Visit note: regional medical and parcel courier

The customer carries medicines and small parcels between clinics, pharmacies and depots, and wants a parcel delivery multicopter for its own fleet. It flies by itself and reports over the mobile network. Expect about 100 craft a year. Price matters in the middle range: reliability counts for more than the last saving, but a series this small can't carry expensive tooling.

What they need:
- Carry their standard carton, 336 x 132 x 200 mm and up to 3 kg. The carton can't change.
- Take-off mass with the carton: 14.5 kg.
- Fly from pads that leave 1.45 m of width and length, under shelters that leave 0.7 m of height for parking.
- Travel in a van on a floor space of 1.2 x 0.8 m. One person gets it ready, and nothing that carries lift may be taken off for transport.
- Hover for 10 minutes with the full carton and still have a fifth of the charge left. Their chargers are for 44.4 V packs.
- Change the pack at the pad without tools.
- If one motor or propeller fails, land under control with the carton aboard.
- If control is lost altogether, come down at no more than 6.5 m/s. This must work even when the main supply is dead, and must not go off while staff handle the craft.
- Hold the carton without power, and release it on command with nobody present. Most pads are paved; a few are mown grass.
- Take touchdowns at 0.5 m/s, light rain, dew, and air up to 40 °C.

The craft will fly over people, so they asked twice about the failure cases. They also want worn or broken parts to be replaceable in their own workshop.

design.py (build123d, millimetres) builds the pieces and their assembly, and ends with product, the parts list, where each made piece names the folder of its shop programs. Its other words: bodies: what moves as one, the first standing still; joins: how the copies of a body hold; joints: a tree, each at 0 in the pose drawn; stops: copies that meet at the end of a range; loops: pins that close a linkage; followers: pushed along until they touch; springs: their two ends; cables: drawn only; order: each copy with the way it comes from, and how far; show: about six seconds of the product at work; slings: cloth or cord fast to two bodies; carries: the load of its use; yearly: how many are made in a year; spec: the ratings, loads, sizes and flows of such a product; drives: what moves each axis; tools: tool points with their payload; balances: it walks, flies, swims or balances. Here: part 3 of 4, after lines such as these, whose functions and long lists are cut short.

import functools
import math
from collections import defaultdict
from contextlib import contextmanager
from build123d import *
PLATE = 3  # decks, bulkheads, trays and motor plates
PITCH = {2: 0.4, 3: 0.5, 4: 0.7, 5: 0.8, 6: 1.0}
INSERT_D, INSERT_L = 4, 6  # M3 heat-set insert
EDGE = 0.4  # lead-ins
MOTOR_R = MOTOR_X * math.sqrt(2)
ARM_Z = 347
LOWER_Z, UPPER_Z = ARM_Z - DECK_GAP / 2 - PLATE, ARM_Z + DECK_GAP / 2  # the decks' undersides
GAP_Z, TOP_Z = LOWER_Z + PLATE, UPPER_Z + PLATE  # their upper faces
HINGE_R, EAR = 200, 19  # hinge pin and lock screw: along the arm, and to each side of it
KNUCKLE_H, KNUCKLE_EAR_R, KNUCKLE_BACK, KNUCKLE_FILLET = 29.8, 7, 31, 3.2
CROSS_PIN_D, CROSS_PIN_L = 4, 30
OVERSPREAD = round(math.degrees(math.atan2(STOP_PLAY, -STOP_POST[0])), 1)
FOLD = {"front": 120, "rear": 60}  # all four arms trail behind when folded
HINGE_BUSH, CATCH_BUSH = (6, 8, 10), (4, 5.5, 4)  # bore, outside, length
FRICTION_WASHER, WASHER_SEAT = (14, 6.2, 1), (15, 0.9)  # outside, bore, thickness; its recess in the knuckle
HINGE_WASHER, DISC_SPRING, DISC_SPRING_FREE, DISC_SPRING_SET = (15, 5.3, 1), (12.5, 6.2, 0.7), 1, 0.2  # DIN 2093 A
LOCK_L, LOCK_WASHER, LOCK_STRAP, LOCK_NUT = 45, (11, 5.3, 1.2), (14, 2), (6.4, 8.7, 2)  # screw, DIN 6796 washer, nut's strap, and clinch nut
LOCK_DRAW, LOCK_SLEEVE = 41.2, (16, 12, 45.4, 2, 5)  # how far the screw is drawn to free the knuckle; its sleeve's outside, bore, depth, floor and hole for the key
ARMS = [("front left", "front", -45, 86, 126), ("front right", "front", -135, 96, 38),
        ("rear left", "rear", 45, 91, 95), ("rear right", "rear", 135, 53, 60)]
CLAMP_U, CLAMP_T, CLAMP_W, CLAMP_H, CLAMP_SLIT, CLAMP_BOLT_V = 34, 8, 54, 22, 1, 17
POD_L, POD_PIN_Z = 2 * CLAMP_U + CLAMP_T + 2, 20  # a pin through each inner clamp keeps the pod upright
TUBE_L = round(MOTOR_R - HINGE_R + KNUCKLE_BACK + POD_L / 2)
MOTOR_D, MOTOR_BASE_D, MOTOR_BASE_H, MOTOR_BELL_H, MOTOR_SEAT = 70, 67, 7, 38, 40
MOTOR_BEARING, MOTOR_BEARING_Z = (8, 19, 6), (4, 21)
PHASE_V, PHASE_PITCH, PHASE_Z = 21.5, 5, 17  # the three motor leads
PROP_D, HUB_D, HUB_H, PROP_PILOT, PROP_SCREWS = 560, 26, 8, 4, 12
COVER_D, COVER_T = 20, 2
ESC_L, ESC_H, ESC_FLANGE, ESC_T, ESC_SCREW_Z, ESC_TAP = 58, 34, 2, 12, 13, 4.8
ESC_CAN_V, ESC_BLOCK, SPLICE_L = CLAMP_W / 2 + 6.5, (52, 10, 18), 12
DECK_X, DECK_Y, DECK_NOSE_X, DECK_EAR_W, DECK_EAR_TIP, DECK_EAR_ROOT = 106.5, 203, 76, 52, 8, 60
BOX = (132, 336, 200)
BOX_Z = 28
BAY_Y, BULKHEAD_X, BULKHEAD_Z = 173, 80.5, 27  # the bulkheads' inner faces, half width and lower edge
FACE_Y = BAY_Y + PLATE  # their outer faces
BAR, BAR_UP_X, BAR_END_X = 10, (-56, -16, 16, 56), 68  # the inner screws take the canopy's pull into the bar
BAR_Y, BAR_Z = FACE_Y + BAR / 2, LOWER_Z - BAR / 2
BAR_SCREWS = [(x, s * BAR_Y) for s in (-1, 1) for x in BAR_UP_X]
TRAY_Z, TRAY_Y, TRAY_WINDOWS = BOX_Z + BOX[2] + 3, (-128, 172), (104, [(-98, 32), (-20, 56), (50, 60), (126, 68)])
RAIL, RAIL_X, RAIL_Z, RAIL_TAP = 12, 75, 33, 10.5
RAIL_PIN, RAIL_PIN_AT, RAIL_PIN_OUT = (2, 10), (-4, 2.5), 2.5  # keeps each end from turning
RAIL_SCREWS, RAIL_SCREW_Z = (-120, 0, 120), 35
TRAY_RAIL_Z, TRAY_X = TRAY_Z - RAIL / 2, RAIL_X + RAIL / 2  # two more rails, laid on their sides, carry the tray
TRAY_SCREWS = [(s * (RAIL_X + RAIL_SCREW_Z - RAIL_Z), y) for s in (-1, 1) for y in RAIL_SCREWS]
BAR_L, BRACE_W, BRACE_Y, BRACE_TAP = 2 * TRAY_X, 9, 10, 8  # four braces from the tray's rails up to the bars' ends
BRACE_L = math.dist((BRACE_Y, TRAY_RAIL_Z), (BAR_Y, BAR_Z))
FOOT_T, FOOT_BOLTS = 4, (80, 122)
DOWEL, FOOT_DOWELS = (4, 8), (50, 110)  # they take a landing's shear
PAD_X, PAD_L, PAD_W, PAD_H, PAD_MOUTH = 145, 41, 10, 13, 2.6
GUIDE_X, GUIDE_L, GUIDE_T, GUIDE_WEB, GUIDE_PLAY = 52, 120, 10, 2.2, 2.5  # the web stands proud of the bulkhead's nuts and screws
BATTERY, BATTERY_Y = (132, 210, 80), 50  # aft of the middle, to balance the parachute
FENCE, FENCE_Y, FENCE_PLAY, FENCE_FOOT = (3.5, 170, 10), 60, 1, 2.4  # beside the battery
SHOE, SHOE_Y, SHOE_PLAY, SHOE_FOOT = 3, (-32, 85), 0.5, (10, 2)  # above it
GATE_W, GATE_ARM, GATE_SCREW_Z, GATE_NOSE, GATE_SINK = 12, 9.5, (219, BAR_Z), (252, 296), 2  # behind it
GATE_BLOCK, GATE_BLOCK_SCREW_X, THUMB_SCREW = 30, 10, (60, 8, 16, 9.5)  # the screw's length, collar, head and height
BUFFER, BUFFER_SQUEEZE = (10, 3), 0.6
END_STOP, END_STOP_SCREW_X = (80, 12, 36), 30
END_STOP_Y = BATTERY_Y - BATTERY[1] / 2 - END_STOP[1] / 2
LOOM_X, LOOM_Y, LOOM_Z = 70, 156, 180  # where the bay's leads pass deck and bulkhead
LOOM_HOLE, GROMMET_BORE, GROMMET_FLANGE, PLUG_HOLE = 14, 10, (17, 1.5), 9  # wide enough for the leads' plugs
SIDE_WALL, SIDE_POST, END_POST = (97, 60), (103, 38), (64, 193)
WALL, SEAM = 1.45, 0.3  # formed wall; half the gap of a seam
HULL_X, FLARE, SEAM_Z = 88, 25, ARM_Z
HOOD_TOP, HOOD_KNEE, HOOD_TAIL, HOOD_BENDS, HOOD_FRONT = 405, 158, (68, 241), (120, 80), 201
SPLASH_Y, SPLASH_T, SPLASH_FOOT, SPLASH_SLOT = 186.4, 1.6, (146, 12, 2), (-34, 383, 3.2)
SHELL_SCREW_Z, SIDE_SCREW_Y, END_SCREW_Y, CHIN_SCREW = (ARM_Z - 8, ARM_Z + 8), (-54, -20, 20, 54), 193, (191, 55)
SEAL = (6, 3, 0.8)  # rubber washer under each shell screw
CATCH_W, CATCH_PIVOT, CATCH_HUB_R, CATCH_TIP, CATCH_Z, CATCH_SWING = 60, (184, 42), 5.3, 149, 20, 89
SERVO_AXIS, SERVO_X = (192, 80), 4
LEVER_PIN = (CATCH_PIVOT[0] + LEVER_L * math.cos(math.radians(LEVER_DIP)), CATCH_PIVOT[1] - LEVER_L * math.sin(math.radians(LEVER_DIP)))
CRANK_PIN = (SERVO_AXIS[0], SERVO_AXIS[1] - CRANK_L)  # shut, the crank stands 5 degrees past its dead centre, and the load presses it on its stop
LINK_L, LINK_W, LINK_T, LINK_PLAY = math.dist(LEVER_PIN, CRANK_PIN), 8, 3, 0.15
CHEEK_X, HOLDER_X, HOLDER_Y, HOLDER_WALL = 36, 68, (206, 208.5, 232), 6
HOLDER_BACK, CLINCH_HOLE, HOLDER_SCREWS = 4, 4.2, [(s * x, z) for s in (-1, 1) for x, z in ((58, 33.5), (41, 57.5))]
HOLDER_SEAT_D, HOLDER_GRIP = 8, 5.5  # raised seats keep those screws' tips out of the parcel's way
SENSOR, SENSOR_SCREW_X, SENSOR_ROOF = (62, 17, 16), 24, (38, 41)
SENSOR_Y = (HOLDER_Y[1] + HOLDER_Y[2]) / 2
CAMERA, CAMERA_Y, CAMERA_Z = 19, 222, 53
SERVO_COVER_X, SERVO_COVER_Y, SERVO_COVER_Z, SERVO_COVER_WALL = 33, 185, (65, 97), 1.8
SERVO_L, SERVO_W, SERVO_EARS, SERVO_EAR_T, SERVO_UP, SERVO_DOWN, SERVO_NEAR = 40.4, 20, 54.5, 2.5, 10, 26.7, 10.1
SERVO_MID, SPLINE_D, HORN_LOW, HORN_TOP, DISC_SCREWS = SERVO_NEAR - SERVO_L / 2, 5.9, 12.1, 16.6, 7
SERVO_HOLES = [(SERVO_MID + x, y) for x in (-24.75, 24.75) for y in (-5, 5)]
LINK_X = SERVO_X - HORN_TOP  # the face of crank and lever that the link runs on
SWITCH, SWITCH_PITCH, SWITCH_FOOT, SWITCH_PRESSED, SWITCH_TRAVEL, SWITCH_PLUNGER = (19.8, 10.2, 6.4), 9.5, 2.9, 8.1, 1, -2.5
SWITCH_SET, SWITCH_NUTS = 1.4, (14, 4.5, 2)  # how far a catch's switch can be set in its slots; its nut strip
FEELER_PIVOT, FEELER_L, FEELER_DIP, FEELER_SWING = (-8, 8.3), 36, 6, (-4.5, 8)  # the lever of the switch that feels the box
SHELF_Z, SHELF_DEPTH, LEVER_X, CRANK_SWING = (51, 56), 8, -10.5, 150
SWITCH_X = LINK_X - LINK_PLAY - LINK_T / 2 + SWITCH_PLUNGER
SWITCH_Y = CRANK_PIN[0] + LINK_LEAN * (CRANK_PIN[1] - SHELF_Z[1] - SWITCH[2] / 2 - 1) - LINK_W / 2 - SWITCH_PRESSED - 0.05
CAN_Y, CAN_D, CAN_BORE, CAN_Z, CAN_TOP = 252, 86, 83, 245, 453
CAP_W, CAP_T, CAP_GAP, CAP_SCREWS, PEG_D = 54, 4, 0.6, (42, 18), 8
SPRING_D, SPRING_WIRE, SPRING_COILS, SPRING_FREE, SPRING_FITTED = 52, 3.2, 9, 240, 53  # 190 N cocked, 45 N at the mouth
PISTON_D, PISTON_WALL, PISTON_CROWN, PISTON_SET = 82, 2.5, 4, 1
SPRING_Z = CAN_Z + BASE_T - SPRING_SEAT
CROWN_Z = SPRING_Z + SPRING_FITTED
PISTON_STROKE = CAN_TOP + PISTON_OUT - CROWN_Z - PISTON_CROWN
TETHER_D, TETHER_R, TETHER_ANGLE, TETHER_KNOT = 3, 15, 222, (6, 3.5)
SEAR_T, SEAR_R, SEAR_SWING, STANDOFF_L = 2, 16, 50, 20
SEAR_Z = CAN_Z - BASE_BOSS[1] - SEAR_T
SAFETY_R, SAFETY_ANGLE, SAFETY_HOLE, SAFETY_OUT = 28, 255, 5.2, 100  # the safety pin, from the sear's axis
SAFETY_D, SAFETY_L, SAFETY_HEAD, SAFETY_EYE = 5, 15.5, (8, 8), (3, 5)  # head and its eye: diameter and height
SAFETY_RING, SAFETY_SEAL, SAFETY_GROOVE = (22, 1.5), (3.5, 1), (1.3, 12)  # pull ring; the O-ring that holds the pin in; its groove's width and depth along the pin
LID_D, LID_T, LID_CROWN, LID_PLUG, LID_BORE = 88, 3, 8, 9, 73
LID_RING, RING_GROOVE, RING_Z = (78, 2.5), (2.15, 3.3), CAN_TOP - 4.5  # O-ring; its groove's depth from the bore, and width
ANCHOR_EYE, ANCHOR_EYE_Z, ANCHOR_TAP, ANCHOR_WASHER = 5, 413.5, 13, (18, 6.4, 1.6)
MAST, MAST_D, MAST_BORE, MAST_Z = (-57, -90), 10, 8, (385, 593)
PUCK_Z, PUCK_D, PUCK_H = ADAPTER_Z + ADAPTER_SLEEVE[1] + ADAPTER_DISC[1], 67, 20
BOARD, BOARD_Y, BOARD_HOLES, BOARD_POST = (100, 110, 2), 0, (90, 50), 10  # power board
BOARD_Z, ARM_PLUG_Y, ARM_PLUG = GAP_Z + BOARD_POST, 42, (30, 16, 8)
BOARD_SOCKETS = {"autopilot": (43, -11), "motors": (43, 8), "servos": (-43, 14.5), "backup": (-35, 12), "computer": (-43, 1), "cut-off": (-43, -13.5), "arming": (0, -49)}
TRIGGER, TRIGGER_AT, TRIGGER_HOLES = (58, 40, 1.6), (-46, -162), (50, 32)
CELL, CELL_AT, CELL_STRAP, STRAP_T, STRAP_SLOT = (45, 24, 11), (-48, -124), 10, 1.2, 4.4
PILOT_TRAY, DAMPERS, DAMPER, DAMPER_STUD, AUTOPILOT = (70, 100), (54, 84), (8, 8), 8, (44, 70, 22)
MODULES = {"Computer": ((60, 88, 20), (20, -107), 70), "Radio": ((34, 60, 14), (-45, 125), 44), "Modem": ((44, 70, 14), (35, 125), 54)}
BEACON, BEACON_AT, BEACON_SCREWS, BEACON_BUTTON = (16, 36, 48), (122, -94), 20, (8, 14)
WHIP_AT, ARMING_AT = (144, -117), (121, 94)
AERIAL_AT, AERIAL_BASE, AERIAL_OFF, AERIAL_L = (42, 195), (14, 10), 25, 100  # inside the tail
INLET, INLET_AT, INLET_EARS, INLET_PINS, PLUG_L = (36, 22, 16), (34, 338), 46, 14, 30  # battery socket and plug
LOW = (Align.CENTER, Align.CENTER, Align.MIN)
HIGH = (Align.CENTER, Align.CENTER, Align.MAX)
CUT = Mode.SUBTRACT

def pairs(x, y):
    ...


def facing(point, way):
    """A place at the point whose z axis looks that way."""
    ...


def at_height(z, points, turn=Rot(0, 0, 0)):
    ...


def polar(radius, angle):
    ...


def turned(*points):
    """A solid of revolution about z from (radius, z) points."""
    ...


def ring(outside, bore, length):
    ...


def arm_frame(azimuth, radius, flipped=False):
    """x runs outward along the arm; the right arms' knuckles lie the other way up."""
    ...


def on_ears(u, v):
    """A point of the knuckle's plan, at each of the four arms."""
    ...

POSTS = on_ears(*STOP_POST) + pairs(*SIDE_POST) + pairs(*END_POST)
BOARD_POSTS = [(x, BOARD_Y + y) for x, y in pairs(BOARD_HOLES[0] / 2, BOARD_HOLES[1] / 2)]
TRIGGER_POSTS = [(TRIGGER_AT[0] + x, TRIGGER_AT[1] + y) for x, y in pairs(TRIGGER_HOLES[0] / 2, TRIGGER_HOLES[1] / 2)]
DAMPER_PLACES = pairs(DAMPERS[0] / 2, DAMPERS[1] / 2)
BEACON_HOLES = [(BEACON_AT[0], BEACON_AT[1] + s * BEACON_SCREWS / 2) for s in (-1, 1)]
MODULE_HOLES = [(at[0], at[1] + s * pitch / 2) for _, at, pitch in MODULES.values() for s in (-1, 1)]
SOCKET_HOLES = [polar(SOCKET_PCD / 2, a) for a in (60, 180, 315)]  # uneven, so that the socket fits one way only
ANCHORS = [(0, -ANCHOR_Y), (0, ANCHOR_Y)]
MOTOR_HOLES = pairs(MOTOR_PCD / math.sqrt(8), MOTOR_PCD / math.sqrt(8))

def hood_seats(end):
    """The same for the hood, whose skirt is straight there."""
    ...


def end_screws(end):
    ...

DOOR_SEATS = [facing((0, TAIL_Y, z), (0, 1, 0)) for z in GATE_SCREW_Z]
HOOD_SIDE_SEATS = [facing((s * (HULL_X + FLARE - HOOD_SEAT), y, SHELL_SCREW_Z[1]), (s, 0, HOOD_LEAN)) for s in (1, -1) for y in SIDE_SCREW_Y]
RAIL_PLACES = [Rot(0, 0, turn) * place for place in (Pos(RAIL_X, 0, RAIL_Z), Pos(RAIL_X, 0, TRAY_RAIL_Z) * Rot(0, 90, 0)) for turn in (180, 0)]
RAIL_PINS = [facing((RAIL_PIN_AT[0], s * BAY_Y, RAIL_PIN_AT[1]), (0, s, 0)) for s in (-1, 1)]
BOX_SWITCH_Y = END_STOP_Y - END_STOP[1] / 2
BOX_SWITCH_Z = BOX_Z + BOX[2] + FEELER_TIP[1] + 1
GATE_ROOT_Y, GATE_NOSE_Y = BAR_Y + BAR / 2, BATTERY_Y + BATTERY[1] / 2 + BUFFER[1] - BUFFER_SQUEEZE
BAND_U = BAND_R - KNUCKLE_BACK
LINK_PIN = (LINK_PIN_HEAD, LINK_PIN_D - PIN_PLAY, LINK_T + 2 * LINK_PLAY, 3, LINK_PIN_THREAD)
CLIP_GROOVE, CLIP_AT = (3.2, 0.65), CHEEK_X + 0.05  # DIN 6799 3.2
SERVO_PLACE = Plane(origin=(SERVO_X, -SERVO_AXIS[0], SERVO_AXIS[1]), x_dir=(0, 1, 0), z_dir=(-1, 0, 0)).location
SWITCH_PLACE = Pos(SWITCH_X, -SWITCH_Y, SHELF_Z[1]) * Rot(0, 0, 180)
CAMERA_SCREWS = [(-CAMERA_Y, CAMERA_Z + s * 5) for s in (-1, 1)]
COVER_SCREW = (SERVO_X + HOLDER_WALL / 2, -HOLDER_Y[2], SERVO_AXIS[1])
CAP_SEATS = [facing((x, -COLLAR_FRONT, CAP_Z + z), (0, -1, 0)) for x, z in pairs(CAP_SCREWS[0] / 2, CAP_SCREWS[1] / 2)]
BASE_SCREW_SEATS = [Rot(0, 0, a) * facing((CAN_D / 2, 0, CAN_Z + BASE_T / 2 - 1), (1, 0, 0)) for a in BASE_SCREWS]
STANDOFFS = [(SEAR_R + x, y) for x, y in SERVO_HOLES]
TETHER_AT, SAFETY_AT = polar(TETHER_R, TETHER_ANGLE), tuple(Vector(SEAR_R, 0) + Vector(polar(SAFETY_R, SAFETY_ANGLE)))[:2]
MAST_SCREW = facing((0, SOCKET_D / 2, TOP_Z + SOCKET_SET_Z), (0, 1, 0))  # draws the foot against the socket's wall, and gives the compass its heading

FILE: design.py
def strap(width, height, band):
    """Round a pack and the plate that it lies on."""
    with BuildPart() as loop:
        with BuildSketch(Plane.XZ):
            RectangleRounded(width + 2 * STRAP_T, height + PLATE + 2 * STRAP_T, STRAP_T)
            Rectangle(width, height + PLATE, mode=CUT)
        extrude(amount=band / 2, both=True)
    return loop.part


def grommet(panel):  # its inner lip is tapered
    bore, neck, r, t = GROMMET_BORE / 2, LOOM_HOLE / 2, GROMMET_FLANGE[0] / 2, GROMMET_FLANGE[1]
    return turned((bore, t), (r, t), (r, 0), (neck, 0), (neck, -panel), (r - 0.5, -panel), (neck - 0.5, -panel - t), (bore, -panel - t))


def o_ring(size):
    with BuildPart() as cord:
        Torus(sum(size) / 2, size[1] / 2)
    return cord.part


def make_battery_socket():  # keyed by its chamfered side
    with BuildPart() as socket:
        Box(INLET[0], INLET[2], INLET[1], align=LOW)
        Box(INLET_EARS + 8, 10, 2.5, align=LOW)
        with Locations((-INLET_EARS / 2, 0), (INLET_EARS / 2, 0)):
            Hole(3.2 / 2)
        with Locations((0, 0, INLET[1])):
            add(make_battery_plug(), mode=CUT)
    return socket.part


def make_battery_plug():
    with BuildPart() as plug:
        Box(INLET[0] - 4, INLET[2] - 4, 12, align=HIGH)
        chamfer(plug.edges().filter_by(Axis.Z).group_by(Axis.X)[0], 3)
        with Locations(*[facing((0, s * (INLET[2] / 2 - 3.1), -7), (1, 0, 0)) for s in (-1, 1)]):  # latch beads
            Cylinder(1.5, 8)
        Box(INLET[0] - 2, INLET[2] - 2, PLUG_L, align=LOW)
        with Locations(*[facing((s * (INLET[0] / 2 + 3), 0, PLUG_L - 7), (0, 1, 0)) for s in (-1, 1)]):  # finger grips
            Cylinder(6, INLET[2], mode=CUT)
    return plug.part


def make_arm_plug():
    with BuildPart() as plug:
        Box(*ARM_PLUG, align=LOW)
        chamfer(plug.edges().filter_by(Axis.X).group_by(Axis.Z)[-1], 1.5)
    return plug.part


def make_arming_button():
    return turned((0, -16), (3, -16), (3, -11), (4, -11), (4, 0), (5.5, 0), (5.5, 1), (4.5, 2), (3, 2), (3, 3), (0, 3.4))


def make_damper():
    with BuildPart() as damper:
        Cylinder(DAMPER[0] / 2, DAMPER[1], align=LOW)
        with Locations((0, 0, DAMPER[1] / 2)):
            Cylinder(3 / 2, DAMPER[1] + 2 * DAMPER_STUD)
    return damper.part


def make_parcel():
    with BuildPart() as parcel:
        Box(*BOX, align=LOW)
    return parcel.part


def make_canopy():  # packed in its bag
    low, top, r = CROWN_Z + PISTON_CROWN, CAN_TOP - LID_PLUG - 1, CAN_BORE / 2 - 0.8
    crown, knot = [(LID_BORE / 2 - 1, top), (LID_BORE / 2 - 1, CAN_TOP - 1), (0, CAN_TOP - 1)], TETHER_R + TETHER_KNOT[0]
    return turned((0, low + 10), (knot - 6, low + 10), (knot, low), (r - 2, low), (r, low + 2), (r, top - 1), (r - 1, top), *crown)


def make_piston_tether():
    """Two loose turns round the stem, knotted under the base and over the piston; taut when the piston's face has just passed the mouth."""
    top, bend = CROWN_Z + PISTON_CROWN, 4
    turns = [(*polar(TETHER_R, TETHER_ANGLE + 15 * k), SPRING_Z + bend + (SPRING_FITTED - 2 * bend) * k / 48) for k in range(1, 48)]
    with BuildPart() as cord:
        with BuildLine() as path:
            Line((*TETHER_AT, CAN_Z), (*TETHER_AT, SPRING_Z))
            Spline((*TETHER_AT, SPRING_Z), *turns, (*TETHER_AT, CROWN_Z), tangents=[(0, 0, 1), (0, 0, 1)], tangent_scalars=[1, 1])
            Line((*TETHER_AT, CROWN_Z), (*TETHER_AT, top))
        with BuildSketch(Plane.XY.offset(CAN_Z)):
            with Locations(TETHER_AT):
                Circle(TETHER_D / 2)
        sweep(path=path.wire())
        with Locations(facing((*TETHER_AT, CAN_Z), (0, 0, -1)), (*TETHER_AT, top)):
            Cylinder(TETHER_KNOT[0] / 2, TETHER_KNOT[1], align=LOW)
    return cord.part


def make_safety_ring():
    r = (SAFETY_RING[0] - SAFETY_RING[1]) / 2
    with BuildPart() as loop:
        with Locations(Pos(0, 0, SAFETY_EYE[1] - 0.4 + r) * Rot(90, 0, 0)):
            Torus(r, SAFETY_RING[1] / 2)
    return loop.part


def make_buffer():
    return turned((0, 0), (BUFFER[0] / 2, 0), (0.42 * BUFFER[0], -BUFFER[1]), (0, -BUFFER[1]))


# ---------------------------------------------------------------- Standard parts

def button_screw(d, length):  # ISO 7380
    r, k = {3: 2.85, 4: 3.8, 5: 4.75, 6: 5.25}[d], 0.55 * d
    with BuildPart() as screw:
        with BuildSketch(Plane.XZ):
            with BuildLine():
                Polyline((0.39 * d, k), (0, k), (0, -length), (0.38 * d, -length), (d / 2, 0.12 * d - length), (d / 2, 0), (r, 0), (r, 0.15 * k))
                RadiusArc((r, 0.15 * k), (0.39 * d, k), -1.1 * d)
            make_face()
        revolve(axis=Axis.Z)
        with BuildSketch(Plane.XY.offset(k)):
            RegularPolygon({3: 1, 4: 1.25, 5: 1.5, 6: 2}[d], 6, major_radius=False)
        extrude(amount=-0.6 * k, mode=CUT)
    return screw.part


def socket_screw(profile, top, key):
    with BuildPart() as screw:
        add(turned(*profile))
        with BuildSketch(Plane.XY.offset(top)):
            RegularPolygon(key / 2, 6, major_radius=False)
        extrude(amount=-0.6 * key, mode=CUT)
    return screw.part


def cap_screw(d, length):  # ISO 4762
    r, key = {2: (1.9, 1.5), 3: (2.75, 2.5)}[d]
    return socket_screw([(0, -length), (0.38 * d, -length), (d / 2, 0.12 * d - length), (d / 2, 0), (r, 0), (r, 0.9 * d), (0.92 * r, d), (0, d)], d, key)


def make_thumb_screw():
    length, collar, head, height = THUMB_SCREW
    with BuildPart() as screw:
        add(turned((0, -length), (1.6, -length), (4 / 2, 0.4 - length), (4 / 2, 0), (collar / 2, 0), (collar / 2, height - 3.5), (head / 2, height - 3.5), (head / 2, height), (0, height)))
        with Locations((0, 0, height)), PolarLocations(head / 2, 24):  # knurl
            Box(0.8, 0.8, 3.5, rotation=(0, 0, 45), align=HIGH, mode=CUT)
    return screw.part


def tapping_screw(d, length):
    with BuildPart() as screw:
        add(turned((0, -length), (0.1 * d, -length), (d / 2, 0.8 * d - length), (d / 2, 0), (0.95 * d, 0), (0.95 * d, 0.48 * d), (0.62 * d, 0.83 * d), (0, 0.83 * d)))
        with Locations((0, 0, 0.83 * d)):
            for turn in (0, 90):
                Box(d, 0.22 * d, 0.9 * d, rotation=(0, 0, turn), mode=CUT)
    return screw.part


def hexagon(flats, length, bore):
    with BuildPart() as part:
        with BuildSketch():
            RegularPolygon(flats / 2, 6, major_radius=False)
            Circle(bore / 2, mode=CUT)
        extrude(amount=length)
    return part.part


def lock_nut(d):  # ISO 10511
    flats, metal, height = {3: (5.5, 2.4, 4), 5: (8, 4.7, 6.2)}[d]
    with BuildPart() as nut:
        add(hexagon(flats, metal, d))
        add(turned((d / 2, metal), (0.47 * flats, metal), (0.4 * flats, height), (d / 2, height)))
    return nut.part


def bush(size):
    return ring(size[1], size[0], size[2])


def spring_pin(d, length):  # ISO 8752
    return turned((0.3 * d, 0), (0.42 * d, 0), (d / 2, -0.2 * d), (d / 2, 0.2 * d - length), (0.42 * d, -length), (0.3 * d, -length))


def make_dowel():  # ISO 2338
    r, length = DOWEL[0] / 2, DOWEL[1]
    return turned((0, 0), (r - EDGE, 0), (r, EDGE), (r, length - EDGE), (r - EDGE, length), (0, length))


def make_disc_spring():
    outside, bore, t = DISC_SPRING
    return turned((outside / 2, 0), (outside / 2, t), (bore / 2, DISC_SPRING_FREE), (bore / 2, DISC_SPRING_FREE - t))


def make_insert():
    return turned((1.5, 0), (INSERT_D / 2, 0), (INSERT_D / 2, -INSERT_L), (1.5, -INSERT_L))


def make_servo_standoff():
    with BuildPart() as standoff:
        add(hexagon(5.5, STANDOFF_L, 3))
        Cylinder(3 / 2, STANDOFF_L - 7, align=LOW)
        Cylinder(3 / 2, 6, align=HIGH)
    return standoff.part


def clinch_nut(d, shank, body, height):
    return turned((d / 2, -0.9), (shank / 2, -0.9), (shank / 2, 0), (body / 2, 0), (body / 2, height), (d / 2, height))


def make_retaining_clip():  # DIN 6799 3.2
    with BuildPart() as clip:
        with BuildSketch():
            Circle(3.5)
            Circle(CLIP_GROOVE[0] / 2, mode=CUT)
            with Locations((3, 0)):
                Rectangle(6, 2.7, mode=CUT)
        extrude(amount=0.6)
    return clip.part


# ---------------------------------------------------------------- Where each piece goes, in the order of assembly

PLACES, BODIES, STEPS, JOINS, JOINTS, STOPS, LOOPS, FOLLOWERS, DRIVES = defaultdict(list), defaultdict(list), [[]], [], [], [], [], [], []
UP, DOWN, FORE, AFT, FLIP = [0, 0, 1], [0, 0, -1], [0, -1, 0], [0, 1, 0], Rot(180, 0, 0)


def point(place, *local):
    return [round(v, 3) for v in (place * Pos(*local)).position]


def way(place, *local):
    return [round(v, 5) for v in (place * Pos(*local)).position - place.position]


def put(piece, *places, come=None, travel=30, on="frame", join=None, same_step=False, **how):
    """Fits copies of a piece to a body and gives their names. Unless told otherwise, each comes along its own z axis."""
    names = []
    for place in places:
        PLACES[piece].append(place)
        name, step = f"{piece}-{len(PLACES[piece])}", how if "in_place" in how else {"from": come or way(place, 0, 0, 1), "travel": travel, **how}
        if same_step or names and STEPS[-1][-1].get("from") == step.get("from"):
            STEPS[-1][-1]["put"].append(name)
        else:
            STEPS[-1].append({"put": [name], **step})
        if join:
            JOINS.append([name, *join])
        names.append(name)
    BODIES[on] += names
    return names if len(names) > 1 else names[0]


@contextmanager
def group(name, come, travel):
    """What is put inside is built aside, and fitted as one."""
    STEPS.append([])
    yield
    steps = STEPS.pop()
    STEPS[-1] += [{"group": name, "steps": steps}, {"put": ["@" + name], "from": come, "travel": travel}]


def hinge(name, moves, place, limits=None, on="frame", **more):
    """A hinge about the place's z axis."""
    JOINTS.append({"name": name, "type": "hinge", "on": on, "moves": moves, "at": point(place, 0, 0, 0), "axis": way(place, 0, 0, 1), **({"range": limits} if limits else {}), **more})


def behind(places, by):
    """The same places, moved along their own z axes."""
    return [place * Pos(0, 0, by) for place in places]


ENDS = {"front": Rot(0, 0, 0), "rear": Rot(0, 0, 180)}
UPRIGHT = Plane.XZ.location  # for pieces drawn flat: their y becomes the height, their z looks forward
OPEN = {f"{end} servo": CRANK_SWING for end in ENDS}
DROPPED = {**OPEN, "parcel": BOX[2] + BOX_Z}
SERVO_PEAK, SERVO_SPEED = {"Servo": 2, "Sear servo": 3.2}, 375

# Screws in tapped metal and in inserts go in with thread locker; inserts are melted in on their knurls, and stand as pressed


def fit_bay():
    put("Bulkhead", Pos(0, -BAY_Y) * UPRIGHT)
    for number, place in enumerate(RAIL_PLACES):
        with group(f"rail {number + 1}", AFT, 30):
            rail = put("Bay rail", place)
            put("Spring pin 2x10", *[place * seat for seat in behind(RAIL_PINS, RAIL_PIN_OUT)], travel=12, join=(rail, "press"))
    put("Bulkhead", Pos(0, FACE_Y) * UPRIGHT, come=AFT)
    for k, turn in enumerate(ENDS.values()):
        plate = f"Bulkhead-{k + 1}"
        put("Button screw M3x10", *[turn * facing((s * RAIL_X, -FACE_Y, TRAY_RAIL_Z), (0, -1, 0)) for s in (-1, 1)])
        put("Grommet", *[turn * facing((s * LOOM_X, -FACE_Y, LOOM_Z), (0, -1, 0)) for s in (-1, 1)], travel=10, join=(plate, "snap"))
        put("Clinch nut M3", *[turn * facing((x, -BAY_Y, z), (0, 1, 0)) for x, z in HOLDER_SCREWS], travel=10, join=(plate, "press"))
        put("Dowel", *[turn * facing((s * RAIL_X, DOWEL[1] - FACE_Y - FOOT_T, z), (0, -1, 0)) for s in (-1, 1) for z in FOOT_DOWELS], travel=10, join=(plate, "press"))
    for side, end in pairs(1, 1):
        corner = Plane(origin=(0, end * (FACE_Y + FOOT_T / 2), 0), x_dir=(side, 0, 0), z_dir=(0, -side, 0)).location
        bolts = [facing((side * RAIL_X, end * (FACE_Y + FOOT_T), z), (0, end, 0)) for z in (RAIL_Z, *FOOT_BOLTS)]
        with group(f"foot {len(PLACES['Foot']) + 1}", [0, end, 0], 30):
            foot = put("Foot", corner)
            put("Foot pad", Pos(side * PAD_X, corner.position.Y, 0), come=DOWN, join=(foot, "snap"))
        put("Button screw M3x16", bolts[0])
        put("Box guide", Plane(origin=(0, end * BAY_Y, sum(FOOT_BOLTS) / 2), x_dir=(side, 0, 0), z_dir=(0, -end, 0)).location)
        put("Button screw M3x25", *bolts[1:])
        put("Lock nut M3", *[bolt * Pos(0, 0, -FOOT_T - PLATE - GUIDE_T) * FLIP for bolt in bolts[1:]], travel=10)
    for end in (-1, 1):
        put("Cross bar", Pos(0, end * BAR_Y, BAR_Z), come=[0, end, 0])
        put("Button screw M3x10", *[facing((s * BAR_END_X, end * BAY_Y, BAR_Z), (0, -end, 0)) for s in (-1, 1)])
    put("Gate block", Pos(0, BAR_Y, GATE_SCREW_Z[0]), come=AFT)
    put("Button screw M3x10", *[facing((s * GATE_BLOCK_SCREW_X, BAY_Y, GATE_SCREW_Z[0]), (0, -1, 0)) for s in (-1, 1)])
    put("Aerial", *[Plane(origin=(s * AERIAL_AT[0], FACE_Y, AERIAL_AT[1]), x_dir=(1, 0, 0), z_dir=(0, 1, 0)).location for s in (-1, 1)])
    put("Button screw M3x8", *[facing((s * AERIAL_AT[0], BAY_Y, AERIAL_AT[1]), (0, -1, 0)) for s in (-1, 1)])
    put("Battery tray", Pos(0, 0, TRAY_Z))
    put("Button screw M3x10", *at_height(TRAY_Z + PLATE, [(x, y) for x, y in TRAY_SCREWS if y < 0]))
    put("Battery fence", *[Pos(0, FENCE_Y, TRAY_Z + PLATE) * turn for turn in ENDS.values()])
    put("Button screw M3x12", *at_height(TRAY_Z + PLATE + FENCE_FOOT, [(x, y) for x, y in TRAY_SCREWS if y >= 0]))
    for side, end in pairs(1, 1):
        brace = Plane(origin=(side * TRAY_X, end * BRACE_Y, TRAY_RAIL_Z), x_dir=(0, end * (BAR_Y - BRACE_Y), BAR_Z - TRAY_RAIL_Z), z_dir=(side, 0, 0)).location
        put("Brace", brace)
        put("Button screw M3x10", *[brace * Pos(along, 0, PLATE) for along in (0, BRACE_L)], travel=12)
    screws = [(s * END_STOP_SCREW_X, END_STOP_Y) for s in (-1, 1)]
    switch = Plane(origin=(0, BOX_SWITCH_Y, BOX_SWITCH_Z), x_dir=(-1, 0, 0), z_dir=(0, -1, 0)).location
    with group("battery stop", UP, 120):
        stop = put("Battery stop", Pos(0, END_STOP_Y, TRAY_Z + PLATE))
        put("Insert M3", *at_height(TRAY_Z + PLATE, screws, FLIP), join=(stop, "press"))
        put("Box switch", switch)
        put("Switch lever", switch, on="box switch", same_step=True)
        put("Tapping screw 2.2x13", *switch_screws(switch), travel=15)
    put("Button screw M3x8", *at_height(TRAY_Z, screws, FLIP))
    hinge("box switch", "box switch", switch * Pos(*FEELER_PIVOT), list(FEELER_SWING), holds_by="load", after=DROPPED)  # its own spring lays it on boxes from 195 to 203 mm high


def switch_screws(place):
    return [place * Pos(s * SWITCH_PITCH / 2, 0, SWITCH[2]) for s in (-1, 1)]


def fit_catch_switch(name, place, come, link):
    """Set in its slots so that the shut link presses it."""
    put("Nut strip", place * Pos(0, 0, SHELF_Z[0] - SHELF_Z[1] - SWITCH_NUTS[2]), come=come)
    put("Catch switch", place, come=come)
    plunger = put("Switch plunger", place, on=name, same_step=True)
    put("Cap screw M2x14", *switch_screws(place), travel=15)
    JOINTS.append({"name": name, "type": "slide", "on": "frame", "moves": name, "at": point(place, SWITCH_PLUNGER, SWITCH_PRESSED, SWITCH[2] / 2), "axis": way(place, 0, 1, 0), "range": [-0.2, SWITCH_TRAVEL]})
    FOLLOWERS.append({"joint": name, "between": [plunger, link], "toward": 1})


def fit_servo(servo, place, name, horn):
    """Gives the horn's copy; output and horn are the body of that name."""
    case = put(servo, place, travel=60)
    output = put(f"{servo} output", place, on=name, same_step=True)
    DRIVES.append({"joint": name, "by": [case, output], "rated": round(SERVO_PEAK[servo] / 3, 2), "peak": SERVO_PEAK[servo], "speed": SERVO_SPEED})
    return put(horn, place, on=name, travel=8, join=(output, "press"))  # it sits on the 25-tooth spline under its own sunk centre screw


def fit_catch(end):
    turn, catch, link, crank = ENDS[end], f"{end} catch", f"{end} link", f"{end} servo"
    pivot, lever_pin, crank_pin = (turn * facing((x, -y, z), (-1, 0, 0)) for x, (y, z) in ((0, CATCH_PIVOT), (LINK_X, LEVER_PIN), (LINK_X, CRANK_PIN)))
    with group(f"{end} catch unit", way(turn, 0, -1, 0), 60):
        holder = put(f"{end.title()} holder", turn)
        put("Insert M3", *behind(end_screws(end)[2:], -0.1), travel=10, join=(holder, "press"))
        sensor = turn * Pos(0, -SENSOR_Y, SENSOR_ROOF[0])
        put("Range sensor" if end == "front" else "Landing camera", sensor * FLIP)
        put("Button screw M3x8", *[sensor * Pos(s * SENSOR_SCREW_X, 0, SENSOR_ROOF[1] - SENSOR_ROOF[0]) for s in (-1, 1)], travel=12)
        if end == "front":
            put("Nose camera", Pos(SERVO_X - CAMERA / 2, -CAMERA_Y, CAMERA_Z), come=FORE)
            put("Cap screw M2x10", *[facing((SERVO_X + HOLDER_WALL, y, z), (1, 0, 0)) for y, z in CAMERA_SCREWS], travel=12)
        horn = fit_servo("Servo", turn * SERVO_PLACE, crank, "Servo crank")
        put("Tapping screw 2.9x9.5", *[turn * SERVO_PLACE * Pos(x, y, SERVO_EAR_T) for x, y in SERVO_HOLES], travel=25)
        with group(f"{end} catch and link", DOWN, 70):
            ledge = put("Catch", turn, on=catch)
            put("Catch bush", *[pivot * side * Pos(0, 0, CATCH_W / 2 - CATCH_BUSH[2]) for side in (Rot(0, 0, 0), FLIP)], on=catch, travel=8, join=(ledge, "press"))
            put("Insert M3", lever_pin, on=catch, travel=10, join=(ledge, "press"))
            rod = put("Catch link", Plane(origin=point(lever_pin, 0, 0, LINK_PLAY), x_dir=crank_pin.position - lever_pin.position, z_dir=way(pivot, 0, 0, 1)).location, on=link)
            put("Link pin", lever_pin * Pos(0, 0, LINK_PIN[2]), on=catch, travel=10)
        put("Catch pin", pivot, travel=120)
        put("Retaining clip", *[turn * Plane(origin=(s * CLIP_AT, -CATCH_PIVOT[0], CATCH_PIVOT[1]), x_dir=(0, 1, 0), z_dir=(s, 0, 0)).location for s in (-1, 1)], come=way(turn, 0, -1, 0), travel=10)
        put("Link pin", crank_pin * Pos(0, 0, LINK_PIN[2]), on=crank, travel=10)
        fit_catch_switch(f"{end} switch", turn * SWITCH_PLACE, way(turn, 0, 1, 0), rod)
        put("Servo cover", turn, come=way(turn, 0, -1, 0), travel=60)
        put("Tapping screw 2.9x9.5", turn * facing(COVER_SCREW, (0, -1, 0)) * Pos(0, 0, SERVO_COVER_WALL), travel=12)
    put("Button screw M3x10", *[turn * facing((x, -FACE_Y - HOLDER_GRIP, z), (0, -1, 0)) for x, z in HOLDER_SCREWS], travel=15)
    hinge(crank, crank, turn * SERVO_PLACE, [0, CRANK_SWING])
    hinge(link, link, crank_pin, on=crank)
    hinge(catch, catch, pivot, [-1, CATCH_SWING])
    LOOPS.append({"between": [link, catch], "at": point(lever_pin, 0, 0, 0), "axis": way(lever_pin, 0, 0, 1)})
    STOPS.append({"joint": crank, "at": 0, "between": [horn, holder]})


def fit_board(piece, middle, z, posts, thickness, shoes=False):
    """A board on four posts that stand on a deck at height z; its copper keeps clear of them."""
    put("Board post", *at_height(z, posts))
    if shoes:
        put("Battery shoe", *[Pos(s * BOARD_HOLES[0] / 2, BOARD_Y, z - PLATE) for s in (-1, 1)], come=DOWN)
    put("Button screw M3x10" if shoes else "Button screw M3x8", *at_height(z - PLATE - SHOE_FOOT[1] * shoes, posts, FLIP), travel=20)
    board = put(piece, Pos(*middle, z + BOARD_POST))
    put("Button screw M3x6", *at_height(z + BOARD_POST + thickness, posts), travel=10)
    return board


ARM_PLUGS = [Pos(math.copysign(BOARD[0] / 2 - ARM_PLUG[0] / 2, 90 - abs(a)), BOARD_Y + math.copysign(ARM_PLUG_Y, a), BOARD_Z + BOARD[2]) for _, _, a, _, _ in ARMS]
INLET_PLACE = Plane(origin=(INLET_AT[0], DECK_Y, INLET_AT[1]), x_dir=(1, 0, 0), z_dir=(0, 1, 0)).location


def fit_lower_deck():
    with group("lower deck", UP, 40):
        deck = put("Lower deck", Pos(0, 0, LOWER_Z))
        put("Grommet", *at_height(GAP_Z, pairs(LOOM_X, LOOM_Y)), travel=10, join=(deck, "snap"))
        put("Deck post", *at_height(GAP_Z, POSTS))
        put("Button screw M3x8", *at_height(LOWER_Z, POSTS, FLIP), travel=10)
        put("Bridle anchor", *at_height(0, ANCHORS))
        put("Wide washer M6", *at_height(LOWER_Z, ANCHORS, FLIP), travel=15)
        put("Button screw M6x16", *at_height(LOWER_Z - ANCHOR_WASHER[2], ANCHORS, FLIP), travel=20)
        board = fit_board("Power board", (0, BOARD_Y), GAP_Z, BOARD_POSTS, BOARD[2], shoes=True)
        put("Arm plug", *ARM_PLUGS, join=(board, "solder"))  # drawn mated: only the board's half is soldered, the arm's half pulls off
        put("Beacon", Pos(*BEACON_AT, LOWER_Z) * FLIP)
        put("Button screw M3x8", *at_height(GAP_Z, BEACON_HOLES), travel=10)
        put("Arming button", Pos(*ARMING_AT, LOWER_Z) * FLIP)
        put("Panel nut", Pos(*ARMING_AT, GAP_Z))
    put("Button screw M3x10", *at_height(GAP_Z, BAR_SCREWS))
    put("Side wall", *ENDS.values(), travel=40)
    with group("collar", UP, 40):
        collar = put("Collar", Pos())
        put("Insert M3", *behind(end_screws("front")[:2] + hood_seats("front"), -0.1), travel=10, join=(collar, "press"))
    with group("tail block", UP, 40):
        tail = put("Tail block", Pos())
        put("Insert M3", *behind(end_screws("rear")[:2] + hood_seats("rear"), -0.1), travel=10, join=(tail, "press"))
        put("Battery socket", INLET_PLACE)
        put("Tapping screw 2.9x9.5", *[INLET_PLACE * Pos(s * INLET_EARS / 2, 0, 2.5) for s in (-1, 1)])


PILOT_Z = TOP_Z + DAMPER[1] + PLATE


def fit_upper_deck():
    with group("upper deck", UP, 70):
        put("Upper deck", Pos(0, 0, UPPER_Z))
        put("Damper", *at_height(TOP_Z, DAMPER_PLACES))
        tray = put("Autopilot tray", Pos(0, 0, PILOT_Z - PLATE))
        put("Lock nut M3", *at_height(UPPER_Z, DAMPER_PLACES, FLIP), *at_height(PILOT_Z, DAMPER_PLACES), travel=10)
        put("Autopilot", Pos(0, 0, PILOT_Z), join=(tray, "glue"))  # on double-sided foam tape
        for name, (_, at, _) in MODULES.items():
            put(name, Pos(*at, TOP_Z))
        put("Button screw M3x8", *at_height(UPPER_Z, MODULE_HOLES, FLIP), travel=10)
        fit_board("Trigger board", TRIGGER_AT, TOP_Z, TRIGGER_POSTS, TRIGGER[2])
        cell = put("Trigger cell", Pos(*CELL_AT, TOP_Z))  # kept charged from the main battery
        put("Cell strap", Pos(*CELL_AT, TOP_Z + (CELL[2] - PLATE) / 2) * Rot(0, 0, 90), join=(cell, "tie"), in_place="tied")  # hook and loop
        socket = put("Mast socket", Pos(*MAST))
        put("Mast jack", Pos(*MAST, MAST_Z[0]), travel=60, join=(socket, "glue"))
        put("Button screw M3x8", *[Pos(*MAST, UPPER_Z) * Pos(x, y) * FLIP for x, y in SOCKET_HOLES], travel=10)
    wall_posts = [post for post in POSTS if post[1] == -END_POST[1]]
    put("Button screw M3x8", *at_height(TOP_Z, [post for post in POSTS if post not in wall_posts]), travel=10)
    put("Splash wall", Pos())
    put("Button screw M3x10", *at_height(TOP_Z + SPLASH_FOOT[2], wall_posts), travel=12)


MOTOR_Z = CLAMP_H + PLATE
ROTOR_DRIVE = {"rated": 0.8, "peak": 1.3, "speed": 31200}
ROTORS = {}  # name: the motor's place, the blades' angle, and whether it turns clockwise


def fit_arm(name, end, azimuth, blades, number):
    arm, root, pod = f"{name} arm", arm_frame(azimuth, HINGE_R, abs(azimuth) > 90), arm_frame(azimuth, MOTOR_R)
    pivot, lock = (Pos(*on_ears(0, v)[number]) for v in (EAR, -EAR))
    out, along = way(pod, 1, 0, 0), Rot(0, 90, 0)
    with group(arm, out, 70):
        knuckle_copy = put(f"{end.title()} knuckle", root, on=arm)
        seats = [root * Pos(0, EAR) * side * Pos(0, 0, KNUCKLE_H / 2 - WASHER_SEAT[1]) for side in (Rot(0, 0, 0), FLIP)]
        put("Hinge bush", *behind(seats, -HINGE_BUSH[2]), on=arm, travel=15, join=(knuckle_copy, "press"))
        washers = put("Friction washer", *seats, on=arm, travel=10, join=(knuckle_copy, "glue"))
        tube = put("Arm tube", root * Pos(-KNUCKLE_BACK, 0) * along, on=arm, travel=50, join=(knuckle_copy, "glue"))
        put("Spring pin 4x30", root * facing((BAND_U, CROSS_PIN_L / 2, 0), (0, 1, 0)), on=arm, travel=40, join=(knuckle_copy, "press"))
        put("Arm saddle", arm_frame(azimuth, HINGE_R), on=arm, travel=10, join=(tube, "glue"))
        put("Splice", root * Pos(TUBE_L - KNUCKLE_BACK, 0) * along, on=arm, travel=20, join=(tube, "glue"))
        for level, half, angle in zip(("upper", "lower"), (pod, pod * FLIP), blades):
            rotor, motor = f"{name} {level} rotor", half * Pos(0, 0, MOTOR_Z)
            ROTORS[rotor] = (motor, angle, (azimuth in (-45, 135)) == (level == "upper"))
            inner, _ = put("Clamp half", *[half * Pos(s * CLAMP_U, 0) for s in (-1, 1)], on=arm)
            put("Spring pin 3x10", half * Pos(-CLAMP_U, 0, POD_PIN_Z), on=arm, travel=15, join=(inner, "press"))
            with group(f"{name} {level} motor", way(half, 0, 0, 1), 30):
                put("Motor plate", half * Pos(0, 0, CLAMP_H), on=arm)
                put("Motor base", motor, on=arm)
                windings = put("Motor windings", motor, on=arm, same_step=True)
                put("Motor bearing", *[motor * Pos(0, 0, z) for z in MOTOR_BEARING_Z], on=arm, same_step=True)
                bell = put("Motor bell", Pos(motor.position) * Rot(0, 0, angle) * (FLIP if level == "lower" else Pos()), on=rotor, same_step=True)
                put("Button screw M4x8", *[half * place for place in at_height(CLAMP_H, MOTOR_HOLES, FLIP)], on=arm, travel=10)
            hinge(rotor, rotor, Pos(motor.position), on=arm)
            DRIVES.append({"joint": rotor, "by": [windings, bell], **ROTOR_DRIVE})
        bolts = [pod * Pos(u, v) * Rot(0, 0, math.degrees(math.atan2(v, u))) for u, v in pairs(CLAMP_U, CLAMP_BOLT_V)]
        put("Cap screw M3x55", *behind(bolts, MOTOR_Z), on=arm, travel=100)
        put("Lock nut M3", *[bolt * FLIP * Pos(0, 0, MOTOR_Z) for bolt in bolts], on=arm, travel=45)
        for half in (pod, pod * FLIP):
            put("Speed controller", half, come=way(half, 0, 1, 0), on=arm)
            put("Controller capacitors", half, on=arm, same_step=True)
            put("Button screw M3x6", *[half * facing((u, CLAMP_W / 2 + ESC_FLANGE, z), (0, 1, 0)) for u, z in pairs(CLAMP_U, ESC_SCREW_Z)], on=arm, travel=20)
    with group(f"{name} strap", UP, 20):
        strap_copy = put("Lock strap", Plane(origin=(pivot.position + lock.position) / 2 + Vector(0, 0, TOP_Z), x_dir=(pivot.position - lock.position).rotate(Axis.Z, -90), z_dir=UP).location)
        put("Clinch nut M5", lock * Pos(0, 0, TOP_Z + LOCK_STRAP[1]), travel=10, join=(strap_copy, "press"))
    put("Hinge pin", pivot * Pos(0, 0, TOP_Z + LOCK_STRAP[1]), travel=55)
    under = pivot * Pos(0, 0, LOWER_Z) * FLIP
    put("Wide washer M5", under, travel=15)
    put("Disc spring", under * Pos(0, 0, HINGE_WASHER[2]), travel=15)  # presses both decks on the friction washers: 2.3 N m keep a folded arm folded
    put("Lock nut M5", under * Pos(0, 0, HINGE_WASHER[2] + DISC_SPRING_FREE - DISC_SPRING_SET), travel=15)
    with group(f"{name} lock screw", DOWN, LOCK_L + 5):
        put("Lock screw", lock * Pos(0, 0, LOWER_Z - LOCK_WASHER[2]) * FLIP, on=f"{name} lock")
        put("Lock washer", lock * Pos(0, 0, LOWER_Z) * FLIP, on=f"{name} lock", come=UP, travel=LOCK_L + 5)  # drawn pressed flat
    put("Lock sleeve", lock * Pos(0, 0, LOWER_Z) * FLIP, join=("Lower deck-1", "glue"))
    JOINTS.append({"name": f"{name} lock", "type": "screw", "on": "frame", "moves": f"{name} lock", "at": point(lock, 0, 0, LOWER_Z), "axis": DOWN,
                   "pitch": PITCH[5], "range": [0, LOCK_OUT], "comes_out": True})  # out of its nut, but not out of its sleeve
    hinge(f"{name} fold", arm, Pos(0, 0, ARM_Z) * pivot * (FLIP if abs(azimuth) > 90 else Pos()), [-OVERSPREAD, FOLD[end]], holds_by=[washers[abs(azimuth) > 90], "Upper deck-1"], after=before_folding(name, end))
    STOPS.extend({"joint": f"{name} fold", "at": at, "between": [knuckle_copy, f"Deck post-{number + 1}"]} for at in (-OVERSPREAD, FOLD[end]))


LOCK_OUT = round(360 * LOCK_DRAW / PITCH[5])
STOWED = {"front left": (10, 0), "front right": (0, 10), "rear left": (-10, -60), "rear right": (10, -20)}  # upper and lower blades against their arm


def stowed_blades(name):
    _, _, azimuth, *blades = next(arm for arm in ARMS if arm[0] == name)
    return {f"{name} {level} rotor": (azimuth + lie - angle + 90) % 180 - 90 for level, angle, lie in zip(("upper", "lower"), blades, STOWED[name])}


def before_folding(name, end):
    """The lock is drawn into its sleeve and the blades are turned along the arm; a front arm follows the rear one on its side."""
    rear = name.replace("front", "rear")
    first = {**before_folding(rear, "rear"), f"{rear} fold": FOLD["rear"]} if end == "front" else {}
    return {**first, f"{name} lock": LOCK_OUT, **stowed_blades(name)}


CAN = Pos(0, -CAN_Y)
SEAR_SERVO = CAN * Pos(SEAR_R, 0, SEAR_Z - HORN_TOP)
ARMED, LID_OFF = {"safety pin": SAFETY_OUT}, 180


def fit_parachute():
    """The spring is cocked inside the canister, on the bench: a clamp holds the piston on its stop until the sear and its safety pin are in.

    After a launch a ramrod presses the piston on that stop, and the servo shuts the sear.
    """
    with group("launcher", DOWN, 135):
        base = put("Canister base", CAN)
        put("Servo standoff", *[CAN * place for place in at_height(CAN_Z, STANDOFFS, FLIP)], travel=10)
        canister = put("Canister", CAN)
        put("Tapping screw 2.9x13", *[CAN * seat for seat in BASE_SCREW_SEATS], travel=15)
        spring = put("Launch spring", CAN * Pos(0, 0, SPRING_Z), travel=CAN_TOP - CAN_Z)
        with group("piston", UP, CAN_TOP - CAN_Z + 15):
            stem = put("Piston stem", CAN, on="piston")
            piston = put("Piston", CAN, on="piston")
            put("Washer M5", CAN * Pos(0, 0, CROWN_Z + PISTON_CROWN), on="piston")
            put("Lock nut M5", CAN * Pos(0, 0, CROWN_Z + PISTON_CROWN + 1), on="piston")
        tether = put("Piston tether", CAN, in_place="threaded")
        with group("sear", FORE, 60):
            fit_servo("Sear servo", SEAR_SERVO, "sear", "Servo disc")
            sear = put("Sear", SEAR_SERVO * Pos(0, 0, HORN_TOP), on="sear")
            put("Button screw M3x6", *[SEAR_SERVO * Pos(0, s * DISC_SCREWS, HORN_TOP + SEAR_T) for s in (-1, 1)], on="sear", travel=10)
        put("Button screw M3x8", *[SEAR_SERVO * place for place in at_height(0, SERVO_HOLES, FLIP)], travel=40)
        safety = CAN * Pos(*SAFETY_AT, SEAR_Z) * FLIP  # pulled through the nose's window before each flight
        with group("safety pin", DOWN, 2 * SAFETY_L):
            pin = put("Safety pin", safety, on="safety pin")
            grip = put("Safety pin seal", safety * Pos(0, 0, -SAFETY_GROOVE[1]), on="safety pin", come=UP, travel=8)
            put("Safety ring", safety, on="safety pin", in_place="opened", join=(pin, "linked"))
    put("Collar cap", Pos(), come=FORE)
    put("Tapping screw 2.9x13", *behind(CAP_SEATS, CAP_GAP + CAP_T), travel=15)
    put("Canopy", CAN, on="piston", travel=160, join=(piston, "rests"))
    with group("lid", UP, 30):
        put("Canister lid", CAN, on="lid")
        cord = put("Lid ring", CAN * Pos(0, 0, RING_Z), on="lid", come=DOWN, travel=15)
    JOINTS.append({"name": "safety pin", "type": "slide", "on": "frame", "moves": "safety pin", "at": point(safety, 0, 0, 0), "axis": DOWN, "range": [0, SAFETY_OUT],
                   "comes_out": True, "holds_by": [grip, base]})
    hinge("sear", "sear", SEAR_SERVO, [0, SEAR_SWING], after=ARMED)  # greased, it slides out from under the spring's 190 N with 1 N m; dry, with 2 N m
    JOINTS.append({"name": "lid", "type": "slide", "on": "frame", "moves": "lid", "at": point(CAN, 0, 0, CAN_TOP), "axis": UP, "range": [0, LID_OFF],
                   "comes_out": True, "holds_by": [cord, canister]})
    JOINTS.append({"name": "piston", "type": "slide", "on": "frame", "moves": "piston", "at": point(CAN, 0, 0, CROWN_Z), "axis": UP, "range": [-PISTON_SET, PISTON_STROKE],
                   "after": {**ARMED, "sear": SEAR_SWING, "lid": LID_OFF}, "holds_by": [sear, stem]})  # the canopy's bag itself pushes the lid off
    STOPS.append({"joint": "piston", "at": -PISTON_SET, "between": [piston, base]})
    return {"copy": spring, "from": ["frame", point(CAN, 0, 0, SPRING_Z)], "to": ["piston", point(CAN, 0, 0, CROWN_Z)]}, [tether, "frame", "piston"]


def fit_battery():
    """A change takes no tool: pull the plug, undo two thumb screws, lift off the door, and draw the pack out by its loop."""
    put("Battery", Pos(0, BATTERY_Y, TRAY_Z + PLATE), come=AFT, travel=300)
    with group("battery door", AFT, 100):
        gate = put("Battery gate", Pos())
        put("Buffer", *[facing((0, GATE_NOSE_Y, z), (0, 1, 0)) for z in (GATE_NOSE[0] + 6, GATE_NOSE[1] - 6)], come=FORE, travel=10, join=(gate, "glue"))
        put("Battery door", Pos(), come=AFT, join=(gate, "glue"))
    put("Thumb screw", *behind(DOOR_SEATS, -GATE_SINK), travel=THUMB_SCREW[0] + 10)
    put("Battery plug", INLET_PLACE * Pos(0, 0, INLET[1]), travel=20, join=("Battery socket-1", "snap"))  # stands outside, and is the main switch


def screw_down(screw, seats):
    """A shell's screws, each on a rubber washer that spares the thin wall."""
    put("Sealing washer", *behind(seats, WALL), travel=10)
    put(screw, *behind(seats, WALL + SEAL[2]), travel=15)


def fit_shell():
    for piece, s in (("Left panel", 1), ("Right panel", -1)):
        put(piece, Pos(), come=DOWN, travel=SEAM_Z)
        screw_down("White screw", [facing((s * (RAIL_X + RAIL / 2), y, RAIL_SCREW_Z), (s, 0, 0)) for y in RAIL_SCREWS])
        screw_down("Tapping screw 2.9x9.5", [facing((s * (HULL_X + FLARE - WALL), y, SHELL_SCREW_Z[0]), (s, 0, 0)) for y in SIDE_SCREW_Y])
    for piece, end, come in (("Nose", "front", FORE), ("Tail cover", "rear", AFT)):
        put(piece, Pos(), come=come, travel=160)
        screw_down("Button screw M3x8", end_screws(end)[:2])
        screw_down("White screw", end_screws(end)[2:])
    with group("hood", UP, 110):
        hood = put("Hood", Pos())
        put("Hood grommet", *at_height(HOOD_TOP, ANCHORS), travel=10, join=(hood, "snap"))
    screw_down("Tapping screw 2.9x9.5", HOOD_SIDE_SEATS)
    screw_down("Button screw M3x8", hood_seats("front") + hood_seats("rear"))


PUCK = Pos(*MAST, PUCK_Z)


def fit_mast():
    with group("mast", UP, 50):  # its plug meets the jack as it goes home
        mast = put("Mast", Pos(*MAST))
        put("Mast foot", Pos(*MAST), come=DOWN, travel=40, join=(mast, "glue"))
        put("Mast plug", Pos(*MAST, MAST_Z[0]), come=DOWN, travel=15, join=(mast, "glue"))
        adapter = put("Mast adapter", Pos(*MAST), join=(mast, "glue"))
        put("Antenna puck", PUCK, join=(adapter, "glue"))  # on its adhesive pad
        put("Puck lamp", *[PUCK * Pos(s * (PUCK_D / 2 - 4), 0, 8) for s in (-1, 1)], same_step=True)
    put("Button screw M3x6", Pos(*MAST) * MAST_SCREW, travel=10)


def fit_propellers():
    for rotor, (motor, angle, clockwise) in ROTORS.items():
        bell = Pos(motor.position) * Rot(0, 0, angle) * (FLIP if "lower" in rotor else Pos())
        hub = Pos(point(bell, 0, 0, MOTOR_SEAT + HUB_H / 2)) * Rot(0, 0, angle)  # the lower ones too lie top face up
        put("Clockwise propeller" if clockwise else "Anticlockwise propeller", hub, come=way(bell, 0, 0, 1), on=rotor, travel=15)
        put("Propeller cover", bell * Pos(0, 0, MOTOR_SEAT + HUB_H), on=rotor, travel=10)
        put("Button screw M3x16", *[bell * Pos(s * PROP_SCREWS / 2, 0, MOTOR_SEAT + HUB_H + COVER_T) for s in (-1, 1)], on=rotor, travel=20)


BODIES["frame"] = []
fit_bay()
fit_lower_deck()
fit_upper_deck()
for number, (name, end, azimuth, *blades) in enumerate(ARMS):
    fit_arm(name, end, azimuth, blades, number)
LAUNCHER, TETHER = fit_parachute()
put("Parcel", Pos(0, 0, BOX_Z), come=DOWN, travel=BOX[2] + BOX_Z, on="parcel")  # in use it goes in last, from below, with the catches open
for end in ENDS:
    fit_catch(end)
fit_shell()
fit_mast()
fit_propellers()
fit_battery()
JOINTS.append({"name": "parcel", "type": "slide", "on": "frame", "moves": "parcel", "at": [0, 0, BOX_Z], "axis": DOWN, "range": [0, BOX[2] + BOX_Z],
               "after": OPEN, "comes_out": True, "lifted": True, "holds_by": ["Catch-1", "Parcel-1"]})


# ---------------------------------------------------------------- Harness
# The leads run in braided sleeve, are tied to the posts, and end in plugs (bullet plugs at the speed controllers), none of which is drawn

CABLES, RED, DARK, GREY = [], "#c8281e rubber", "black rubber", "grey rubber"
BOARD_TOP, PORT_Z, TRIGGER_TOP, RUN_Z = BOARD_Z + BOARD[2], PILOT_Z + 11, TOP_Z + BOARD_POST + TRIGGER[2], UPPER_Z - 5
PORT_X, PORT_Y, LEFT, RIGHT = AUTOPILOT[0] / 2, AUTOPILOT[1] / 2, [1, 0, 0], [-1, 0, 0]


def via(*rows, place=Pos(), body="frame"):
    """Points and headings along a cable's way, given in the place's coordinates."""
    return [[body, point(place, *at), way(place, *Vector(*heading).normalized())] for at, heading in rows]

def lead(d, finish, *runs):
    CABLES.append({"d": d, "finish": finish, "through": [row for run in runs for row in run]})


def wire_arm(name, end, azimuth, plug):
    arm, pod, sx, sy = f"{name} arm", arm_frame(azimuth, MOTOR_R), math.copysign(1, plug.position.X), math.copysign(1, azimuth)
    bight = {"front": 14, "rear": 36}[end]  # the slack that folding takes up lies between the decks
    slack = [((68, 58), (0, 1)), ((52, 74), (-1, 0)), ((bight, 92), (0, 1)), ((bight + 18, 110), (1, -0.1)), ((88, 95), (1, -0.1))]
    for d, finish, z, start, lane in ((4.2, RED, 4.4, -5, (0, 5)), (4.2, DARK, -4.4, 5, (0, -5)), (3, GREY, 0, 0, (5, 4.5))):  # in the tube they pass over and under the cross pin
        lead(d, finish, via(((sx * BOARD[0] / 2, sy * (ARM_PLUG_Y + start), BOARD_TOP + 4), (sx, 0, 0)), *[((sx * x, sy * y, ARM_Z + z), (sx * a, sy * b, 0)) for (x, y), (a, b) in slack]),
             via(((HINGE_R - KNUCKLE_BACK - MOTOR_R, *lane), LEFT), ((POD_L / 2 - SPLICE_L, *lane), LEFT), place=pod, body=arm))
    for half in (pod, pod * FLIP):
        for d, finish, v, z, to, bow in ((3.4, RED, 1, 5, (ESC_CAN_V + 1.5, 13), 17), (3.4, DARK, 5, -3, (ESC_CAN_V + 1.5, -13), 16), (1.6, GREY, 7, 2, (ESC_CAN_V + 4.6, 0), 14)):
            lead(d, finish, via(((POD_L / 2, v, z), LEFT), ((POD_L / 2 + bow, (v + to[0]) / 2, (z + to[1]) / 2), (0, to[0] - v, to[1] - z)), ((POD_L / 2, *to), RIGHT), ((ESC_L / 2, *to), RIGHT), place=half, body=arm))
        for u in (-PHASE_PITCH, 0, PHASE_PITCH):  # across the tube to the far controller: the level run takes the bullet plugs, which reach out of the open flank
            lead(3, DARK, via(((u, PHASE_V, MOTOR_Z), DOWN), ((u, PHASE_V - 8, PHASE_Z), FORE), ((u, 8 - PHASE_V, PHASE_Z), FORE), ((u, -PHASE_V, ESC_BLOCK[2] / 2), DOWN), place=half, body=arm))


def from_autopilot(side, y, x):
    """Out of a port, down through the upper deck's window and forward under it."""
    return [((side * PORT_X, -y, PORT_Z), (side, 0, 0)), ((side * 60, -y - 8, TOP_Z + 3), (0.5 * side, -0.3, -0.8)), ((side * x, -62, RUN_Z), FORE)]


def from_module(x, y, heading):
    """Out of a module's underside, through the upper deck's window, and level under it."""
    run = Vector(*heading).normalized() * (TOP_Z - RUN_Z)
    return [((x, y, TOP_Z), DOWN), ((x + run.X, y + run.Y, RUN_Z), heading)]


def into_bay(side, lane):
    """Down through the deck's grommet, past the tray, and out through the bulkhead's; three lanes lie side by side."""
    x, off = LOOM_X + (2.8 if lane == 0 else 0.4), 1.6 * lane
    past_tray = [((side * (TRAY_X + 2.5), 1.75 * off - LOOM_Y, z), DOWN) for z in (TRAY_Z + 10, TRAY_Z - RAIL - 3)]
    return [((side * x, 24 - LOOM_Y, RUN_Z), FORE), ((side * x, off - LOOM_Y, GAP_Z + 2), DOWN), ((side * x, off - LOOM_Y, LOWER_Z - 2), DOWN), *past_tray,
            ((side * x, 2 - BAY_Y, LOOM_Z - off), FORE), ((side * x, -FACE_Y - 2, LOOM_Z - off), FORE)]


def wire_bay(end):
    turn, servo_y, roof, lead_x = ENDS[end], SERVO_AXIS[0] - SERVO_NEAR + 1.4, SENSOR_ROOF[0], SENSOR_SCREW_X - 8.5
    lead(2.6, DARK, via(*from_autopilot(1, 23, LOOM_X), *into_bay(1, 1), ((58, -194, 154), (-0.4, 0, -1)), ((25, -servo_y, SERVO_AXIS[1] + SERVO_W / 2), DOWN), place=turn))
    lead(2.6, DARK, via(*from_autopilot(-1, 23, LOOM_X), *into_bay(-1, 1), ((-58, -194, 154), (0.4, 0, -1)), ((SWITCH_X, -SWITCH_Y, SHELF_Z[1] + SWITCH[2]), DOWN), place=turn))
    sensor = via(*into_bay(1, 0), ((64, -199, 152), (-0.2, -0.2, -1)), ((50, -217, 82), (-0.2, -0.1, -1)), ((32, -SENSOR_Y, 57), (-1, 0, -0.3)),
                 ((lead_x, -SENSOR_Y, roof + 4), DOWN), ((lead_x, -SENSOR_Y, roof), DOWN), place=turn)
    if end == "front":
        lead(2.6, DARK, via(*from_autopilot(1, 27, LOOM_X + 3)), sensor)
        lead(2.6, DARK, via(*from_module(4, -100, RIGHT), ((-44, -106, RUN_Z), (-1, -0.3, 0)), *into_bay(-1, 0),
                            ((-64, -199, 152), (0.2, -0.2, -1)), ((-44, -219, 76), (0.2, 0, -1)), ((SERVO_X - CAMERA, -CAMERA_Y, CAMERA_Z), LEFT)))
    else:
        lead(2.6, DARK, via(*from_module(4, -90, (-0.5, 1, 0)), ((-19, -30, RUN_Z), AFT), ((-19, 70, RUN_Z), AFT), ((-52, 108, RUN_Z), (-1, 0.6, 0))), sensor)
        for side in (1, -1):  # the aerials of radio and modem
            lead(2, DARK, via(*from_module(side * 45, -118, (side, 0, 0)), *into_bay(side, -1), ((side * 62, -FACE_Y - 11, LOOM_Z + 9), (-side, 0, 0.9)),
                              ((side * (AERIAL_AT[0] + AERIAL_BASE[0] / 2), -FACE_Y - 6, AERIAL_AT[1]), (-side, 0, 0)), place=turn))


def board_socket(name):
    return ((*BOARD_SOCKETS[name], BOARD_TOP), UP)
